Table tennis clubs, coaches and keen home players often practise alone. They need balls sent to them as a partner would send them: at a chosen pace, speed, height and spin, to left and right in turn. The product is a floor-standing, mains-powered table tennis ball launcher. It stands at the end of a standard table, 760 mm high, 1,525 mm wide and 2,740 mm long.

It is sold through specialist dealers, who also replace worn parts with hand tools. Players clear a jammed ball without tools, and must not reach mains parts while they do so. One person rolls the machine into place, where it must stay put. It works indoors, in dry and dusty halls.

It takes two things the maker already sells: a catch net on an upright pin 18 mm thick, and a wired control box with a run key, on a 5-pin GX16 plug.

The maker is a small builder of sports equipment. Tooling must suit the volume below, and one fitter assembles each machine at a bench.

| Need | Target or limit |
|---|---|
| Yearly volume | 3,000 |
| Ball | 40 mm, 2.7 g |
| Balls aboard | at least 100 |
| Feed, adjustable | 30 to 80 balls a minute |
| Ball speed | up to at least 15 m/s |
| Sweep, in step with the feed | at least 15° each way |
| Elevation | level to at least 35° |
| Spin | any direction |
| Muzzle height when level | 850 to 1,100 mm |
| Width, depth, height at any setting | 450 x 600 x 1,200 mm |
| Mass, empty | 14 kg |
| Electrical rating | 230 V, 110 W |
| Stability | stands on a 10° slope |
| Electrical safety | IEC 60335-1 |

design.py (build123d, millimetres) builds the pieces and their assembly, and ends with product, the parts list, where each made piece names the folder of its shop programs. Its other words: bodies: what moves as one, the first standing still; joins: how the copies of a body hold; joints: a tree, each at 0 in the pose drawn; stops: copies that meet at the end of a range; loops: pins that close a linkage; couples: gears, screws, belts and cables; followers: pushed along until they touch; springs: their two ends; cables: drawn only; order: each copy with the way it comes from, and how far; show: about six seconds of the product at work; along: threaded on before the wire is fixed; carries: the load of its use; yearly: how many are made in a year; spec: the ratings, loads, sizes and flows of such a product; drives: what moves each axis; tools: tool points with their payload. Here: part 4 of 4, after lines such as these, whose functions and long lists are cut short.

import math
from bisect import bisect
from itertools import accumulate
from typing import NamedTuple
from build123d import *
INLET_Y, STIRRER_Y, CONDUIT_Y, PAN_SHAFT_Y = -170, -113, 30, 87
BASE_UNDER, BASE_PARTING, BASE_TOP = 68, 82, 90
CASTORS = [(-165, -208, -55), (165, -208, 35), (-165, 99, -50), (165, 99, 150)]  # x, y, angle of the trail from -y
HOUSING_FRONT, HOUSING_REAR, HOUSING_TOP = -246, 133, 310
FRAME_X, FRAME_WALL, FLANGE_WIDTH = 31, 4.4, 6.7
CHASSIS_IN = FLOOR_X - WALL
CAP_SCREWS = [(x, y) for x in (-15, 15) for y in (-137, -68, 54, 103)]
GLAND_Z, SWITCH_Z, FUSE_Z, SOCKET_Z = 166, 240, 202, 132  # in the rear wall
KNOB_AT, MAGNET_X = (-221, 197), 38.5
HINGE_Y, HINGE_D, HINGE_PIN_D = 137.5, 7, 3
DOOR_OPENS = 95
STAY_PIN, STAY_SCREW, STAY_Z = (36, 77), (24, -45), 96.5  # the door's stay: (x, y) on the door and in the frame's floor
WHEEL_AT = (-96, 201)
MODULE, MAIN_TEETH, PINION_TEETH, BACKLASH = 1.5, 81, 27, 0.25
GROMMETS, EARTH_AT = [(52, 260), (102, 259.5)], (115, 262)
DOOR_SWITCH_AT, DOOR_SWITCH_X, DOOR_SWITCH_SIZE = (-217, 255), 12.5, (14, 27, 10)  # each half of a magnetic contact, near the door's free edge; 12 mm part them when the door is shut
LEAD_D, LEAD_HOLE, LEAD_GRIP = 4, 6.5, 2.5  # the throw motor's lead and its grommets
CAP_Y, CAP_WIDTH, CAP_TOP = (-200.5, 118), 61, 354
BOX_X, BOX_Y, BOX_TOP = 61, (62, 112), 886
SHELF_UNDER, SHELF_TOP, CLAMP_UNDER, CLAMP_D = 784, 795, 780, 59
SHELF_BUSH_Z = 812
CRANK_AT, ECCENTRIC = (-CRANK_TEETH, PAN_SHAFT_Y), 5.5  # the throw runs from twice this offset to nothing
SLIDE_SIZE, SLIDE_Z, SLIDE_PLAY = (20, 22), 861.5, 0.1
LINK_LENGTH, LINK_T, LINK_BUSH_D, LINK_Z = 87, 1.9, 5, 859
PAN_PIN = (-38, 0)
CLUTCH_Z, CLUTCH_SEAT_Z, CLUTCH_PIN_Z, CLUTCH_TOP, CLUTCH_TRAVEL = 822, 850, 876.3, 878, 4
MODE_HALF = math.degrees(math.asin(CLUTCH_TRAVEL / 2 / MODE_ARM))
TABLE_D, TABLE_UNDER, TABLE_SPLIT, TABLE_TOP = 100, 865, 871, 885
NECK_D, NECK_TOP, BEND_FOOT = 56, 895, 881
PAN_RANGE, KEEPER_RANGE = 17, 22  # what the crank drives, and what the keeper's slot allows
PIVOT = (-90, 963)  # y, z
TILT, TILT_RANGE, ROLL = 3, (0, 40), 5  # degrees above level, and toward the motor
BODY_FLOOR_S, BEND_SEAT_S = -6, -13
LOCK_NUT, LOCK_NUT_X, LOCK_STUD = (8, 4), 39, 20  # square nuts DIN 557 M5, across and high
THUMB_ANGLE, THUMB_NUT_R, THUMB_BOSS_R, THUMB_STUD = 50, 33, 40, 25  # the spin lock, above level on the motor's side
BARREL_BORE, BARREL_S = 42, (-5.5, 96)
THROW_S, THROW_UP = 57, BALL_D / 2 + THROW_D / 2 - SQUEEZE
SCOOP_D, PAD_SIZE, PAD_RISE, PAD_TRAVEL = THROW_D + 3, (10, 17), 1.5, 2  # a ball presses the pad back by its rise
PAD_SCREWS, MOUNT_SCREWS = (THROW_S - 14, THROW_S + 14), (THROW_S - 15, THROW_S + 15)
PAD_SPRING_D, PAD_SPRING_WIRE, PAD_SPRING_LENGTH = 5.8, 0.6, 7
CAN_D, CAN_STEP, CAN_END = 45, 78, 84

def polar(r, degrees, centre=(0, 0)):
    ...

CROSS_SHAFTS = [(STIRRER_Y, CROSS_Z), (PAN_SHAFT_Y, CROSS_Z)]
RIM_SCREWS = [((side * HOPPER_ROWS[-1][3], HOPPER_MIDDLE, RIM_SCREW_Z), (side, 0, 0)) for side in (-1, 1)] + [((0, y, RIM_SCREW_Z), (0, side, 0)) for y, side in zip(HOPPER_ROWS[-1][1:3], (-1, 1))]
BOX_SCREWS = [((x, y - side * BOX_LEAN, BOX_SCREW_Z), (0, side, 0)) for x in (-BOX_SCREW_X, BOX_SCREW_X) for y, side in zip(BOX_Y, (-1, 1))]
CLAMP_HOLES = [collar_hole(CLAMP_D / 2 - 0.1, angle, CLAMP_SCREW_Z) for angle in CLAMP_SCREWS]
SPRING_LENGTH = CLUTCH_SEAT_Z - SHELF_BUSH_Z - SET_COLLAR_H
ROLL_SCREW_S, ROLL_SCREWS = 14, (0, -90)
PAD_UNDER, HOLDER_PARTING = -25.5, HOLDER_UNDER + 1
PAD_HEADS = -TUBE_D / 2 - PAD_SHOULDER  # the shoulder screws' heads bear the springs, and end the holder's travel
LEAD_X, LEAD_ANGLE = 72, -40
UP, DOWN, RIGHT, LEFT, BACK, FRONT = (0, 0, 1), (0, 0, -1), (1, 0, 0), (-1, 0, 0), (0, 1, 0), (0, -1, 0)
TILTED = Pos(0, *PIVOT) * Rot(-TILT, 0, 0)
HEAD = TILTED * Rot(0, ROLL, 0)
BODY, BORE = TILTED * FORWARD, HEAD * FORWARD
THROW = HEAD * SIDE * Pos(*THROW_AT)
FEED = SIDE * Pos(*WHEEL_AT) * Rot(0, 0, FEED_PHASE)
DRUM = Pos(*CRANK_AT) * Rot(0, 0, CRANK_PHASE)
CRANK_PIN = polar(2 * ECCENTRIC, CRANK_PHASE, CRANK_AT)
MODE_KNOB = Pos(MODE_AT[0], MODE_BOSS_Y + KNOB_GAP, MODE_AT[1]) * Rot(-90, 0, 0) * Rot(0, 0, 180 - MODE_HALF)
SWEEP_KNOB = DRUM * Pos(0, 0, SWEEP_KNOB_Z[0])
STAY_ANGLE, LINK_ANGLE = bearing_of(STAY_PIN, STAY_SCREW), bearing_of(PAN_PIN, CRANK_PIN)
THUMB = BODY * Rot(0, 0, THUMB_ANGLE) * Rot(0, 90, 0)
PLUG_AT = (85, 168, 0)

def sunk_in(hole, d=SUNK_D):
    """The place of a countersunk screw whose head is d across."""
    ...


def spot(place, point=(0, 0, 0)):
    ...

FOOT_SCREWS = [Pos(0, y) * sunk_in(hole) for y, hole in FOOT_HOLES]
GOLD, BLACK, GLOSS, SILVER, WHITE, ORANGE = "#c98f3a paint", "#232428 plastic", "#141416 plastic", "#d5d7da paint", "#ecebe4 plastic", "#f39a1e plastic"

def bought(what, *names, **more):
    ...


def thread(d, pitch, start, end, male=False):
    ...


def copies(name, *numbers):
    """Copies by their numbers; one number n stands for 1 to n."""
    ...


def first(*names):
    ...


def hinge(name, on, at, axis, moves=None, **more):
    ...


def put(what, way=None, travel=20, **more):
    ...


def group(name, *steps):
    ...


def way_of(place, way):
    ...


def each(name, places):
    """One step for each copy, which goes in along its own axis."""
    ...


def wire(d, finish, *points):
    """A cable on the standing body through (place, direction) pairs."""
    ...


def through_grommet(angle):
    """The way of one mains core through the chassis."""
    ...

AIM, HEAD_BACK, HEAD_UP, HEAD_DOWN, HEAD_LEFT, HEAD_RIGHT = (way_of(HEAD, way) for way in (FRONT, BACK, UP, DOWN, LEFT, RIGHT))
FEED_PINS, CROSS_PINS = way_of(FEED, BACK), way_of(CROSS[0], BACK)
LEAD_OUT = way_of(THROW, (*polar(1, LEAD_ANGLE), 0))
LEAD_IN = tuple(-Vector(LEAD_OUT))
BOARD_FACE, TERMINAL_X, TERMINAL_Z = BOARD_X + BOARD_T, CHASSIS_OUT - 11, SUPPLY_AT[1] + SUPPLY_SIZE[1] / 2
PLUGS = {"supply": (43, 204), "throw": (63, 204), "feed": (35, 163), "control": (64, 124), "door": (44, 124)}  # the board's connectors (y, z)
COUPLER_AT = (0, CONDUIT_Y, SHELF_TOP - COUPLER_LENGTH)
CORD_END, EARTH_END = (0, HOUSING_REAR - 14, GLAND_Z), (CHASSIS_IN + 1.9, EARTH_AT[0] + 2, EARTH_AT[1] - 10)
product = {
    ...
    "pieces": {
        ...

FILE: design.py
        **bought("wide washer 3.2 x 12 x 1", "Wheel washer", material="steel", finish="chrome"),
        **bought("wide washer 6.4 x 20 x 1.5", "Knob washer", material="steel", finish="zinc steel"),
        **bought("spacer 3.2 x 6 x 2.5", "Link spacer", material="steel", finish="zinc steel"),
        **bought("GLAND M12", "Cord gland", finish=BLACK),
        **bought("SWITCH rocker", "Mains switch"),
        **bought("MAGNET 10x3", "Magnet"),
        **bought("STANDOFF M3x8", "Standoff"),
        **bought("CLINCH M4", "Clinch nut"),
        **bought("ISO4762 M6x30", "Base bolt"),
        **bought("ISO4762 M5x10", "Pan keeper", finish="blackened steel"),
        **bought("ISO7040 M6", "Base nut"),
        **bought("ISO4032 M4", "Handle nut"),
        **bought("ISO7089 M6", "Washer"),
        **bought("stack of 4 disc springs DIN 2093 18 x 6.2 x 0.4, 126 N at 2.8 high", "Spring stack", material="spring steel", finish="steel", flexible=True),
        **bought("ISO7045 M4x8", "Chassis screw", "Earth screw"),
        **bought("ISO7045 M3x6", "Gearmotor screw", "Bearing screw", "Supply screw", "Board screw", "Motor screw", "Wheel screw"),
        **bought("ISO7045 M3x4", "Mains cover screw"),
        **bought("ISO7045 M4x16", "Stay screw"),
        **bought("ISO7045 M3x12", "Saddle screw", finish="blackened steel"),
        **bought("ISO7380 M3x8", "Bar screw", "Link screw"),
        **bought("ISO7380 M6x10", "Handwheel screw"),
        **bought("ISO10642 M2x10", "Rim screw", finish="blackened steel"),
        **bought("ISO4032 M2", "Rim nut", finish="blackened steel"),
        **bought("ISO10642 M3x6", "Foot screw", "Sleeve screw", "Barrel screw", finish="blackened steel"),
        **bought("ISO10642 M3x8", "Shelf screw", "Neck screw", finish="blackened steel"),
        **bought("ISO10642 M3x12", "Knob end screw"),
        **bought("pan-head screw for plastics 2.2 x 6", "Can screw", material="steel", finish="blackened steel", threads=[thread(2.2, -0.8, (0, 0, 0), (0, 0, -6), True)]),
        **bought("TAPPING 2.2x9.5", "Hood screw", finish="blackened steel"),
        **bought("TAPPING 2.9x9.5", "Spring screw", finish="blackened steel"),
        **bought("pan-head screw for plastics 2.2 x 7", "Case screw", material="steel", finish="blackened steel", threads=[thread(2.2, -0.8, (0, 0, 0), (0, 0, -7), True)]),
        **bought("TAPPING 3.5x13", "Cover screw"),
        **bought("TAPPING 3.5x25", "Arm screw", finish="blackened steel"),
        **bought("TAPPING 4.2x16", "Track screw", "Bracket screw"),
        **bought("TAPPING 4.8x19", "Cap screw"),
        # Set screws, countersunk screws, link and pad screws, the bar's screw and the handle's nut go in with thread lock; those in a tube's wall work in shear, and get 0.4 N m.
        **bought("ISO4026 M3x3", "Collar screw"),
        **bought("ISO4026 M3x5", "Arbor screw"),
        **bought("ISO4026 M4x4", "Hexagon screw"),
        **bought("ISO4026 M4x5", "Clip screw"),
        **bought("ISO4026 M4x10", "Sweep knob screw"),
        **bought("ISO4026 M4x12", "Mode knob screw"),
        **bought("coiled spring pin ISO 8750 2 x 12", "Cross pin", "Clutch pin", material="spring steel", finish="steel"),
        **bought("coiled spring pin ISO 8750 2 x 14", "Long pin", material="spring steel", finish="steel"),
        **bought("coiled spring pin ISO 8750 3 x 16", "Hinge pin", material="spring steel", finish="steel"),
        **bought("coiled spring pin ISO 8750 3 x 10", "Stay pin", material="spring steel", finish="steel"),
        **bought("coiled spring pin ISO 8750 3 x 6", "Crank peg", material="spring steel", finish="steel"),
        **bought("coiled spring pin ISO 8750 1.5 x 6", "Neck pin", material="spring steel", finish="blackened steel"),
        **bought("coiled spring pin ISO 8750 1.5 x 10", "Socket pin", material="spring steel", finish="blackened steel"),
        **bought("toothed lock washer DIN 6798 M4", "Earth washer", material="spring steel", finish="zinc steel"),
        **bought("INSERT M3x4", "Link insert"),
        **bought("INSERT M4x6", "Guard insert", "Roll keeper insert"),
        **bought("INSERT M5x6", "Pan keeper insert"),
        **bought("INSERT M6x8", "Handwheel insert"),
    },
    "bodies": {
        "stand": first("Base"),
        **{f"castor {k}": [f"Castor-{k}"] for k in range(1, 5)},
        "door": [*first("Door", "Window bezel", "Window", "Door knob", "Stay pin", "Door switch magnet"), "Cover screw-5", *copies("Hinge pin", 2)],
        "stay": first("Door stay"),
        "feed": [*first("Wheel shaft", "Delivery wheel", "Main gear", "Feed gearmotor shaft", "Drive hexagon", "Hexagon screw"), *copies("Long pin", 2)],
        "take-off": [*first("Cross shaft", "Pinion", "Mitre gear", "Cross pin"), "Long pin-3"],
        "pan take-off": ["Cross shaft-2", "Pan pulley-1", "Mitre gear-2", "Cross pin-2", "Long pin-4"],
        "stirrer": [*first("Stirrer shaft", "Stirrer bar", "Bar screw"), "Mitre gear-3", "Cross pin-3", "Cross pin-5", "Washer-5"],
        "pan shaft": [*first("Pan shaft", "Set collar", "Collar screw", "Clutch pin", "Clutch spring"), "Mitre gear-4", "Cross pin-4"],
        "clutch": first("Clutch gear"),
        "mode": first("Mode lever", "Mode knob", "Mode knob screw", "Knob end screw", "Spring stack"),
        "crank": [*first("Crank drum", "Sweep dial"), "Knob washer-2"],
        "sweep": [*first("Crank", "Crank peg", "Sweep knob", "Sweep knob screw"), "Knob end screw-2", "Spring stack-2"],
        "crank slide": first("Crank slide", "Link spacer", "Link bush", "Link screw"),
        "link": first("Link"),
        "pan": [*first("Pan plate", "Pan cover", "Link insert", "Lock arm", "Handwheel arm", "Lock arm trim", "Handwheel arm trim", "Coiled bend"), *copies("Neck pin", 2), *copies("Arm screw", 4), "Link bush-2", "Link screw-2"],
        "tilt": [*first("Tilt body", "Handwheel", "Handwheel screw", "Handwheel face", "Handwheel insert", "Roll keeper insert", "Roll keeper"), *copies("Lock nut", 2), *copies("Socket pin", 2)],
        "tilt lock": first("Lock knob"),
        "roll lock": first("Thumbscrew"),
        "roll": [*first("Roll collar", "Barrel", "Motor mount", "Roll handle", "Handle nut", "Throw motor", "Motor can", "Can screw", "Lead grommet", "Wheel guard"),
                 *copies("Barrel screw", 2), *copies("Pad screw", 2), *copies("Pad spring", 2), *copies("Saddle screw", 2), *copies("Motor screw", 2), *copies("Hood screw", 3)],
        "pad": first("Pad holder", "Friction pad"),
        "throw": [*first("Throw motor shaft", "Wheel arbor", "Arbor screw", "Wheel hub", "Tyre", "Wheel washer", "Wheel screw"), "Cross pin-6"],
    },
    "joins": [
        *[[copy, "Ball track-1", "press"] for copy in copies("Wheel bush", 2) + copies("Guard insert", 4)],
        *[[copy, "Top cap-1", "press"] for copy in copies("Bush", 3)],
        *[[copy, "Chassis-1", "press"] for copy in copies("Standoff", 4) + copies("Clinch nut", 7)],
        *[[copy, "Door-1", "press"] for copy in ("Stay pin-1", *copies("Hinge pin", 2))],
        *[[copy, "Pan cover-1", "press"] for copy in copies("Neck pin", 2)],
        *[[copy, "Tilt body-1", "press"] for copy in first("Handwheel insert", "Roll keeper insert") + copies("Lock nut", 2) + copies("Socket pin", 2)],
        *[[copy, host, "press"] for copy, host in zip(copies("Long pin", 4), ["Wheel shaft-1", "Wheel shaft-1", "Cross shaft-1", "Cross shaft-2"])],
        *[[copy, host, "press"] for copy, host in zip(copies("Cross pin", 6), ["Cross shaft-1", "Cross shaft-2", "Stirrer shaft-1", "Pan shaft-1", "Stirrer shaft-1", "Wheel arbor-1"])],
        ["Bush-4", "Shelf-1", "press"], ["Lead bush-1", "Frame-1", "press"], ["Clutch pin-1", "Pan shaft-1", "press"], ["Crank peg-1", "Crank-1", "press"], ["Pan keeper insert-1", "Pan sleeve-1", "press"], ["Link insert-1", "Pan plate-1", "press"],
        ["Magnet-1", "Frame-1", "glue"], ["Mains switch-1", "Frame-1", "snap"],
        ["Door switch-1", "Frame-1", "glue"], ["Door switch magnet-1", "Door-1", "glue"],
        ["Window-1", "Door-1", "glue"], ["Window bezel-1", "Door-1", "glue"], ["Handwheel face-1", "Handwheel-1", "glue"],
        ["Lock arm trim-1", "Lock arm-1", "glue"], ["Handwheel arm trim-1", "Handwheel arm-1", "glue"],
        ["Tyre-1", "Wheel hub-1", "glue"], ["Friction pad-1", "Pad holder-1", "glue"],
    ],
    "joints": [
        hinge("feed", "stand", (0, *WHEEL_AT), RIGHT),
        hinge("take-off", "stand", (CHASSIS_IN, *CROSS_SHAFTS[0]), RIGHT),
        hinge("stirrer", "stand", (0, STIRRER_Y, CAP_TOP), UP),
        hinge("pan take-off", "stand", (CHASSIS_IN, *CROSS_SHAFTS[1]), RIGHT),
        hinge("pan shaft", "stand", (0, PAN_SHAFT_Y, SHELF_BUSH_Z), UP),
        {"name": "clutch", "type": "slide", "on": "pan shaft", "moves": "clutch", "at": (0, PAN_SHAFT_Y, CLUTCH_PIN_Z), "axis": UP, "range": [-CLUTCH_TRAVEL, 0]},  # pressed down, it also turns freely on the shaft
        hinge("mode", "stand", spot(MODE_KNOB), BACK, range=[0, 2 * MODE_HALF], holds_by=first("Spring stack", "Knob washer")),
        hinge("crank", "stand", (*CRANK_AT, BOX_TOP), UP),
        hinge("sweep", "crank", spot(SWEEP_KNOB), UP, holds_by=["Spring stack-2", "Knob washer-2"]),
        {"name": "crank slide", "type": "slide", "on": "crank", "moves": "crank slide", "at": spot(DRUM, (ECCENTRIC, 0, SLIDE_Z)), "axis": way_of(DRUM, RIGHT), "range": [-2 * ECCENTRIC, 0]},
        hinge("link", "crank slide", (*CRANK_PIN, LINK_Z), UP),
        hinge("pan", "stand", (0, 0, TABLE_UNDER), UP, range=[-PAN_RANGE, PAN_RANGE]),
        hinge("tilt", "pan", (0, *PIVOT), LEFT, range=[angle - TILT for angle in TILT_RANGE], holds_by=first("Lock knob", "Lock arm"), after={"tilt lock": 180}),
        {"name": "tilt lock", "type": "screw", "on": "tilt", "moves": "tilt lock", "at": (LOCK_NUT_X, *PIVOT), "axis": RIGHT, "pitch": 0.8, "range": [0, 180]},  # half a turn frees it; turned on, it comes out
        hinge("roll", "tilt", spot(BORE, (0, 0, ROLL_SCREW_S)), AIM, range=[-180, 180], holds_by=first("Thumbscrew", "Roll collar"), after={"roll lock": 180}),  # only the motor's lead ends this range
        {"name": "roll lock", "type": "screw", "on": "tilt", "moves": "roll lock", "at": spot(THUMB, (0, 0, THUMB_NUT_R)), "axis": way_of(THUMB, UP), "pitch": 0.8, "range": [0, 180]},  # half a turn frees it; turned on, it comes out
        {"name": "pad", "type": "slide", "on": "roll", "moves": "pad", "at": spot(HEAD, (0, -THROW_S, PAD_UNDER)), "axis": HEAD_UP, "range": [-PAD_TRAVEL, 0]},
        hinge("throw", "roll", spot(THROW), HEAD_LEFT),
        hinge("door", "stand", (FRAME_X, HINGE_Y, KNOB_AT[1]), UP, range=[0, DOOR_OPENS], holds_by="hand"),  # the magnet keeps it shut by the knob's screw
        hinge("stay", "door", (*STAY_PIN, STAY_Z), UP),
        *[hinge(f"castor {k}", "stand", (x, y, BASE_UNDER), UP) for k, (x, y, _) in enumerate(CASTORS, 1)],
    ],
    "stops": [
        {"joint": "tilt", "at": TILT_RANGE[0] - TILT, "between": first("Tilt body", "Lock arm")},
        {"joint": "tilt", "at": TILT_RANGE[1] - TILT, "between": first("Tilt body", "Lock arm")},
        {"joint": "mode", "at": 0, "between": first("Mode lever", "Oscillator case")},
        {"joint": "mode", "at": 2 * MODE_HALF, "between": first("Mode lever", "Oscillator case")},
        {"joint": "door", "at": 0, "between": first("Door", "Frame")},
        {"joint": "door", "at": DOOR_OPENS, "between": first("Door stay", "Stay screw")},
        {"joint": "pad", "at": 0, "between": first("Pad holder", "Barrel")},
        {"joint": "pad", "at": -PAD_TRAVEL, "between": first("Pad holder", "Pad screw")},
    ],
    "loops": [
        {"between": ["link", "pan"], "at": (*PAN_PIN, LINK_Z), "axis": UP},
        {"between": ["crank slide", "sweep"], "type": "slot", "at": spot(DRUM, (ECCENTRIC, 0, SLIDE_Z + 1)), "axis": UP, "along": way_of(DRUM, BACK)},
        {"between": ["stay", "stand"], "type": "slot", "at": (*STAY_SCREW, STAY_Z + 1), "axis": UP, "along": (*polar(1, STAY_ANGLE), 0)},
    ],
    "couples": [
        {"follows": "take-off", "drive": "feed", "ratio": -MAIN_TEETH / PINION_TEETH, "between": first("Pinion", "Main gear")},
        {"follows": "stirrer", "drive": "take-off", "ratio": 1, "between": ["Mitre gear-3", "Mitre gear-1"]},
        {"follows": "pan take-off", "drive": "take-off", "between": first("Pan pulley", "Pinion"), "belt": "Belt-1"},
        {"follows": "pan shaft", "drive": "pan take-off", "ratio": 1, "between": ["Mitre gear-4", "Mitre gear-2"]},
        {"follows": "crank", "drive": "pan shaft", "ratio": -1, "between": first("Crank drum", "Clutch gear")},  # only while the clutch is in
    ],
    "followers": [{"joint": "clutch", "between": first("Clutch gear", "Mode lever"), "toward": 1}],
    "springs": [{"copy": "Clutch spring-1", "from": ["pan shaft", (0, PAN_SHAFT_Y, CLUTCH_SEAT_Z - SPRING_LENGTH)], "to": ["clutch", (0, PAN_SHAFT_Y, CLUTCH_SEAT_Z)]},
                {"copy": "Coiled bend-1", "from": ["pan", (0, 0, BEND_FOOT)], "to": ["tilt", spot(BORE, (0, 0, BEND_SEAT_S))]},
                *[{"copy": f"Pad spring-{k}", "from": ["roll", spot(HEAD, (0, -s, PAD_HEADS))], "to": ["pad", spot(HEAD, (0, -s, PAD_HEADS + PAD_SPRING_LENGTH))]} for k, s in enumerate(PAD_SCREWS, 1)]],
    "drives": [
        {"joint": "feed", "by": first("Feed gearmotor", "Feed gearmotor shaft"), "rated": 0.69, "peak": 1.2, "speed": 114},  # the board cuts it off at 1 A
        {"joint": "throw", "by": first("Throw motor", "Throw motor shaft"), "rated": 0.023, "peak": 0.045, "speed": 84000},  # the board holds it to 3.4 A; the ball leaves at up to 18 m/s
    ],
    "tools": [{"on": "Barrel-1", "at": spot(BORE, (0, 0, BARREL_S[1])), "payload_kg": 0.0027}],
    # Rails. Mains, 100 to 240 V, 1.2 A: plug, cord, fuse and switch in the live core, supply; the earth core ends on the chassis, which is screwed to the frame's bare flange, and runs on to the supply.
    # 24 V, 4.5 A: supply to J1 of the drive board; the peaks add up to 4.44 A. 5 V, 0.03 A: the board's regulator, for its controller and the control box.
    # Motor rail, 24 V: through the contact of relay K1, whose coil (0.01 A) is fed through the run key and the door switch (plug J5) in series.
    # Once the door has been open, the controller holds both motors off until the run key has been turned off and on.
    # Throw motor (1.9 A rated, 3.4 A peak): MOSFET Q1, shunt R11, plug J2, the lead up the conduit to its coupler, and on in a free loop to the head.
    # Feed gearmotor (0.55 A rated, 1 A peak): MOSFET Q2, shunt R5, plug J3, the lead over the guard plate, which is unplugged to lift that.
    # A stall at either shunt stops both motors, so a ball that sticks at the wheel ends the feed before the next one strains the coiled bend.
    # Control box (run key, speed and rate; it stands at the table and is left out): plug J4 and the rear socket.
    # There is no brake, encoder or fan. The run key, pulling the box's plug, opening the door and the mains switch each cut both drives.
    "cables": [
        wire(6.5, "black rubber", (CORD_END, BACK), ((0, HOUSING_REAR + 22, GLAND_Z), BACK), ((-10, 174, GLAND_Z - 1), (-1, 0.8, -0.2)), ((-32, 182, 130), DOWN), ((-12, 170, 76), (0.4, -0.15, -1)), ((25, 167, 20), (1, 0, -0.7)), ((PLUG_AT[0], PLUG_AT[1], 8), RIGHT)),
        wire(2, "brown plastic", (CORD_END, FRONT), ((4, 100, 184), UP), ((2, HOUSING_REAR - 26, FUSE_Z - 2), BACK)),
        wire(2, "brown plastic", ((0, HOUSING_REAR - 26, FUSE_Z + 2), FRONT), ((2, 99, 220), UP), ((0, HOUSING_REAR - 17, SWITCH_Z - 3), BACK)),
        wire(2, "brown plastic", ((0, HOUSING_REAR - 17, SWITCH_Z + 3), FRONT), *through_grommet(-30), ((TERMINAL_X, 103, TERMINAL_Z), DOWN)),
        wire(2, "blue plastic", (CORD_END, FRONT), ((-8, 102, 188), UP), ((-8, 99, 232), UP), *through_grommet(210), ((TERMINAL_X, 95, TERMINAL_Z), DOWN)),
        wire(2, "green plastic", (CORD_END, FRONT), ((-13, 106, 188), UP), ((-15, 112, 228), UP), (EARTH_END, UP)),
        wire(2, "green plastic", (EARTH_END, DOWN), ((-12, 109, 250), (0.3, -0.6, 0.6)), *through_grommet(90), ((TERMINAL_X, 87, TERMINAL_Z), DOWN)),
        wire(3, "red plastic", ((TERMINAL_X, GROMMETS[0][0], TERMINAL_Z), UP), ((-28, *GROMMETS[0]), RIGHT), ((-20, *GROMMETS[0]), RIGHT), ((8, 46, 230), DOWN), ((BOARD_FACE, *PLUGS["supply"]), LEFT)),
        wire(3, "black rubber", ((BOARD_FACE, *PLUGS["feed"]), RIGHT), ((17, 36, 166), RIGHT), ((35, 16, 183), FRONT), ((38, -35, 198), FRONT), ((50, WHEEL_AT[0] + 17, WHEEL_AT[1]), FRONT)),
        wire(3, "grey plastic", ((BOARD_FACE, *PLUGS["control"]), RIGHT), ((4, 92, 130), BACK), ((0, HOUSING_REAR - 15, SOCKET_Z), BACK)),
        wire(2, "grey plastic", ((BOARD_FACE, *PLUGS["door"]), RIGHT), ((-8, 38, 112), (0, -0.5, -1)), ((-13, 5, 98.6), FRONT), ((-13, -150, 98.6), FRONT), ((-5, -202, 140), UP), ((4, -203, 200), UP), ((DOOR_SWITCH_X + 5, DOOR_SWITCH_AT[0], DOOR_SWITCH_AT[1] - DOOR_SWITCH_SIZE[1] / 2), UP)),
        wire(LEAD_D, "black rubber", ((BOARD_FACE, *PLUGS["throw"]), RIGHT), ((10, 60, 232), UP), ((0, CONDUIT_Y, HOUSING_TOP - 12), UP), (COUPLER_AT, UP)),
        {"d": LEAD_D, "finish": "black rubber", "through": [
            ["stand", COUPLER_AT, UP], ["stand", (0, CONDUIT_Y, SHELF_TOP + 6), UP], ["stand", (14, 50, 845), (0.3, 0.25, 1)], ["stand", (36, 62, 900), RIGHT], ["stand", (56, 30, 880), (0.1, -1, -0.7)], ["pan", (55, -26, 815), (0, -0.6, -1)], ["pan", (52, -80, 786), FRONT],
            ["pan", (52, -140, 825), (0, -0.2, 1)], ["pan", (56, -133, 900), (0.1, 0.1, 1)], ["roll", spot(THROW, (*polar(CAN_D / 2 + 6, LEAD_ANGLE), LEAD_X)), LEAD_IN], ["roll", spot(THROW, (*polar(15, LEAD_ANGLE), LEAD_X)), LEAD_IN]]},
    ],
    "order": [
        group("cap", put("Top cap-1"), put(copies("Bush", 2), DOWN), put("Bush-3", UP), put("Stirrer shaft-1", UP, 100), put("Washer-5", UP, 90), put("Cross pin-5", BACK), put("Pan shaft-1", UP, 90),
              put(copies("Mitre gear", 3, 4), DOWN), put(copies("Cross pin", 3, 4), BACK, 15)),
        group("housing", put("Frame-1"), put("Magnet-1", RIGHT), put("Lead bush-1", DOWN), put(first("Inlet tube", "Riser"), UP, 30), *each("Foot screw", FOOT_SCREWS), put("@cap", UP, 580), put(copies("Cap screw", len(CAP_SCREWS)), DOWN, 25)),
        group("wheel", put("Wheel shaft-1"), put("Delivery wheel-1", RIGHT), put("Long pin-1", FEED_PINS)),
        *[group(f"cross {k}", put(f"Cross shaft-{k}"), put(f"Mitre gear-{k}", RIGHT), put(f"Cross pin-{k}", CROSS_PINS)) for k in (1, 2)],
        group("track", put("Ball track-1"), put("Wheel bush-1", LEFT), put(["Wheel bush-2", *copies("Guard insert", 4)], RIGHT), put("Retaining spring-1", RIGHT, 30), put("Spring screw-1", RIGHT)),
        group("feeder", put("Chassis-1"), put(copies("Standoff", 4) + copies("Clinch nut", 7), LEFT), put(copies("Grommet", 2), RIGHT), put("@track", RIGHT), put(copies("Track screw", 4), LEFT), put(copies("Flange bearing", 2), RIGHT), put(copies("Bearing screw", 4), RIGHT),
              put("@cross 1", RIGHT, 70), put("@cross 2", RIGHT, 40), put("@wheel", RIGHT, 50), put("Main gear-1", LEFT), put("Long pin-2", FEED_PINS), put(first("Pinion", "Pan pulley"), LEFT), put(copies("Long pin", 3, 4), CROSS_PINS), put("Belt-1", in_place="wound"),
              put("Power supply-1", LEFT), put(copies("Supply screw", 2), RIGHT), put("Drive board-1", RIGHT), put(copies("Board screw", 4), RIGHT), put("Earth lug-1", RIGHT), put("Earth washer-1", RIGHT), put("Earth screw-1", RIGHT)),
        group("feed motor", put(first("Feed gearmotor", "Feed gearmotor shaft")), put("Motor bracket-1", LEFT), put(copies("Gearmotor screw", 3), LEFT), put("Drive hexagon-1", LEFT), put("Hexagon screw-1", way_of(FEED, RIGHT))),
        group("door", put("Door-1"), put(first("Window bezel", "Door knob"), RIGHT), put(["Window-1", "Cover screw-5", "Door switch magnet-1"], LEFT), put("Door stay-1", LEFT), put("Stay pin-1", DOWN)),
        group("hopper", put("Hopper-1"), put("Hopper rim-1", UP), *[put(f"Rim screw-{k}", way) for k, (_, way) in enumerate(RIM_SCREWS, 1)], *[put(f"Rim nut-{k}", tuple(-Vector(way)), 8) for k, (_, way) in enumerate(RIM_SCREWS, 1)], put("Neck collar-1", DOWN)),
        group("shelf", put("Shelf-1"), put("Bush-4", UP)),
        group("sleeve", put("Pan sleeve-1"), put("Pan keeper insert-1", FRONT)),
        group("drum", put("Crank drum-1"), put("Crank-1", DOWN, 50), put("Crank slide-1", way_of(DRUM, RIGHT), 25), put("Crank peg-1", DOWN)),
        group("box", put("Oscillator case-1"), put("@drum", DOWN, 115), put("Mode lever-1", path=[(0, -19.5, 0), (0, 0, -50)]), put("Sweep dial-1", UP),
              *[put(f"{name}-{k}", way) for k, way in ((1, BACK), (2, UP)) for name in ("Knob washer", "Spring stack")],
              put("Mode knob-1", BACK), put("Knob end screw-1", BACK), put("Mode knob screw-1", way_of(MODE_KNOB, FRONT)), put("Sweep knob-1", UP), put("Knob end screw-2", UP), put("Sweep knob screw-1", way_of(SWEEP_KNOB, FRONT)),
              put("Link spacer-1", DOWN, 80), put("Link-1", (*polar(-1, LINK_ANGLE), 0), 40), put("Link bush-1", DOWN, 80), put("Link screw-1", DOWN, 80)),
        group("fork", put("Tilt body-1"), put("Handwheel insert-1", LEFT), put(copies("Lock nut", 2), HEAD_BACK), put("Roll keeper insert-1", way_of(TILTED, DOWN)),
              put("Coiled bend-1", HEAD_BACK), put("Socket pin-1", way_of(TILTED, UP), 12), put("Socket pin-2", way_of(TILTED, DOWN), 12),
              put("Lock arm-1", RIGHT, 30), put("Handwheel arm-1", LEFT, 40), put("Lock arm trim-1", RIGHT), put("Handwheel arm trim-1", LEFT), put("Lock knob-1", RIGHT, 25), put("Handwheel-1", LEFT), put("Handwheel screw-1", LEFT), put("Handwheel face-1", LEFT)),
        group("yoke", put("Pan plate-1"), put("Link insert-1", DOWN), put("Pan cover-1", UP), put("@fork", UP), put(copies("Arm screw", 4), DOWN, 30), put("Neck pin-1", BACK, 10), put("Neck pin-2", FRONT, 10)),
        group("throw motor", put(first("Throw motor", "Throw motor shaft")), put("Motor mount-1", HEAD_LEFT, 30), put(copies("Motor screw", 2), HEAD_LEFT), put("Wheel arbor-1", HEAD_LEFT), put("Arbor screw-1", HEAD_BACK), put("Cross pin-6", HEAD_UP),
              put("Motor can-1", HEAD_RIGHT, 70), put("Lead grommet-1", LEAD_OUT), put("Can screw-1", HEAD_BACK), put("Handle nut-1", HEAD_LEFT), put("Roll handle-1", HEAD_DOWN)),
        group("throw wheel", put("Wheel hub-1"), put("Tyre-1", HEAD_LEFT)),
        group("pad", put("Pad holder-1"), put("Friction pad-1", HEAD_UP)),
        group("barrel", put("Barrel-1"), put("Roll collar-1", HEAD_BACK, 45), put("Barrel screw-1", HEAD_RIGHT), put("Barrel screw-2", HEAD_DOWN), put("@pad", HEAD_DOWN), put(copies("Pad spring", 2), HEAD_DOWN), put(copies("Pad screw", 2), HEAD_DOWN),
              put("@throw motor", HEAD_RIGHT, 40), put(copies("Saddle screw", 2), HEAD_RIGHT), put("@throw wheel", HEAD_LEFT, 40), put("Wheel washer-1", HEAD_LEFT), put("Wheel screw-1", HEAD_LEFT), put("Wheel guard-1", HEAD_LEFT, 50), put(copies("Hood screw", 3), HEAD_RIGHT)),
        put("Base-1"),
        *[put([f"Castor stem-{k}", f"Castor-{k}"], DOWN) for k in range(1, 5)],
        put("@housing", UP), put(copies("Base bolt", 4), DOWN, 35), put(copies("Washer", 4), UP, 15), put(copies("Base nut", 4), UP, 15),
        put("@feeder", LEFT, 70), put(copies("Chassis screw", 6), RIGHT), put("Gear cover-1", LEFT, 40), put(copies("Cover screw", 4), RIGHT),
        put(first("Cord gland", "Mains switch", "Fuse holder", "Control socket"), BACK, 30), put(first("Gland nut", "Fuse holder nut", "Socket nut"), FRONT, 25),
        put("Mains cover-1", RIGHT, 55), put(copies("Mains cover screw", 2), RIGHT), put("Door switch-1", RIGHT),
        put("@feed motor", RIGHT, 40), put(copies("Bracket screw", 3), RIGHT), put("Guard plate-1", RIGHT, 70), put(copies("Guard screw", 4), RIGHT),
        put("@door", RIGHT, 50), put("Hinge pin-1", DOWN, 17), put("Hinge pin-2", UP, 17), put("Stay screw-1", DOWN, 30),
        put("Conduit-1", UP, 55), put("Rear tube-1", UP, 550),
        put("@hopper", UP, 100), put("Neck screw-1", FRONT, 10), put("Stirrer bar-1", FRONT, 40), put("Bar screw-1", UP),
        put("Net clip-1", UP, 240), put("Clip screw-1", FRONT),
        put("@shelf", UP, 110), *each("Shelf screw", map(sunk_in, CLAMP_HOLES)), put(first("Head plug", "Head socket"), UP, 30), put("Set collar-1", UP, 80), put("Collar screw-1", RIGHT),
        put("Clutch spring-1", UP, 70), put("Clutch gear-1", UP, 70), put("Clutch pin-1", BACK),
        # The last mesh times the sweep: a rib of the delivery wheel stands on the track's mark, and the dial's mark on the case's.
        put("@box", path=[(0, 0, 24), (-12, 0, 0), (0, 0, 80)]), *[put(f"Case screw-{k}", way, 12) for k, (_, way) in enumerate(BOX_SCREWS, 1)],
        put("@sleeve", UP, 50), put(copies("Sleeve screw", 2), FRONT), put("Thrust washer-1", UP), put("@yoke", UP, 40), put("Pan keeper-1", FRONT), put("Link bush-2", DOWN), put("Link screw-2", DOWN),
        put("@barrel", AIM, 40), put("Roll keeper-1", way_of(TILTED, DOWN), 10), put("Thumbscrew-1", way_of(THUMB, UP), 30), put("Mains plug-1", UP),
    ],
    "show": [
        {"move": {"tilt lock": 180, "roll lock": 180}, "seconds": 0.4},
        {"move": {"tilt": 30, "roll": 90}, "seconds": 1.2},
        {"move": {"tilt": 10, "roll": -100}, "seconds": 1.2},
        {"move": {"tilt lock": 0, "roll lock": 0}, "seconds": 0.4},
        {"move": {"feed": 240, "throw": 7200, "sweep": 0}, "seconds": 3.2, "steady": True},
    ],
    "carries": [{"on": ["Hopper-1"], "newtons": 3}],
    "spec": {"size": [420, 520, 1050], "grams": 13600, "volts": 230, "watts": 110, "loads": [{"joint": "feed", "newton_metres": 0.69}, {"joint": "tilt", "newton_metres": 1}, {"joint": "roll", "newton_metres": 0.3}]},
}
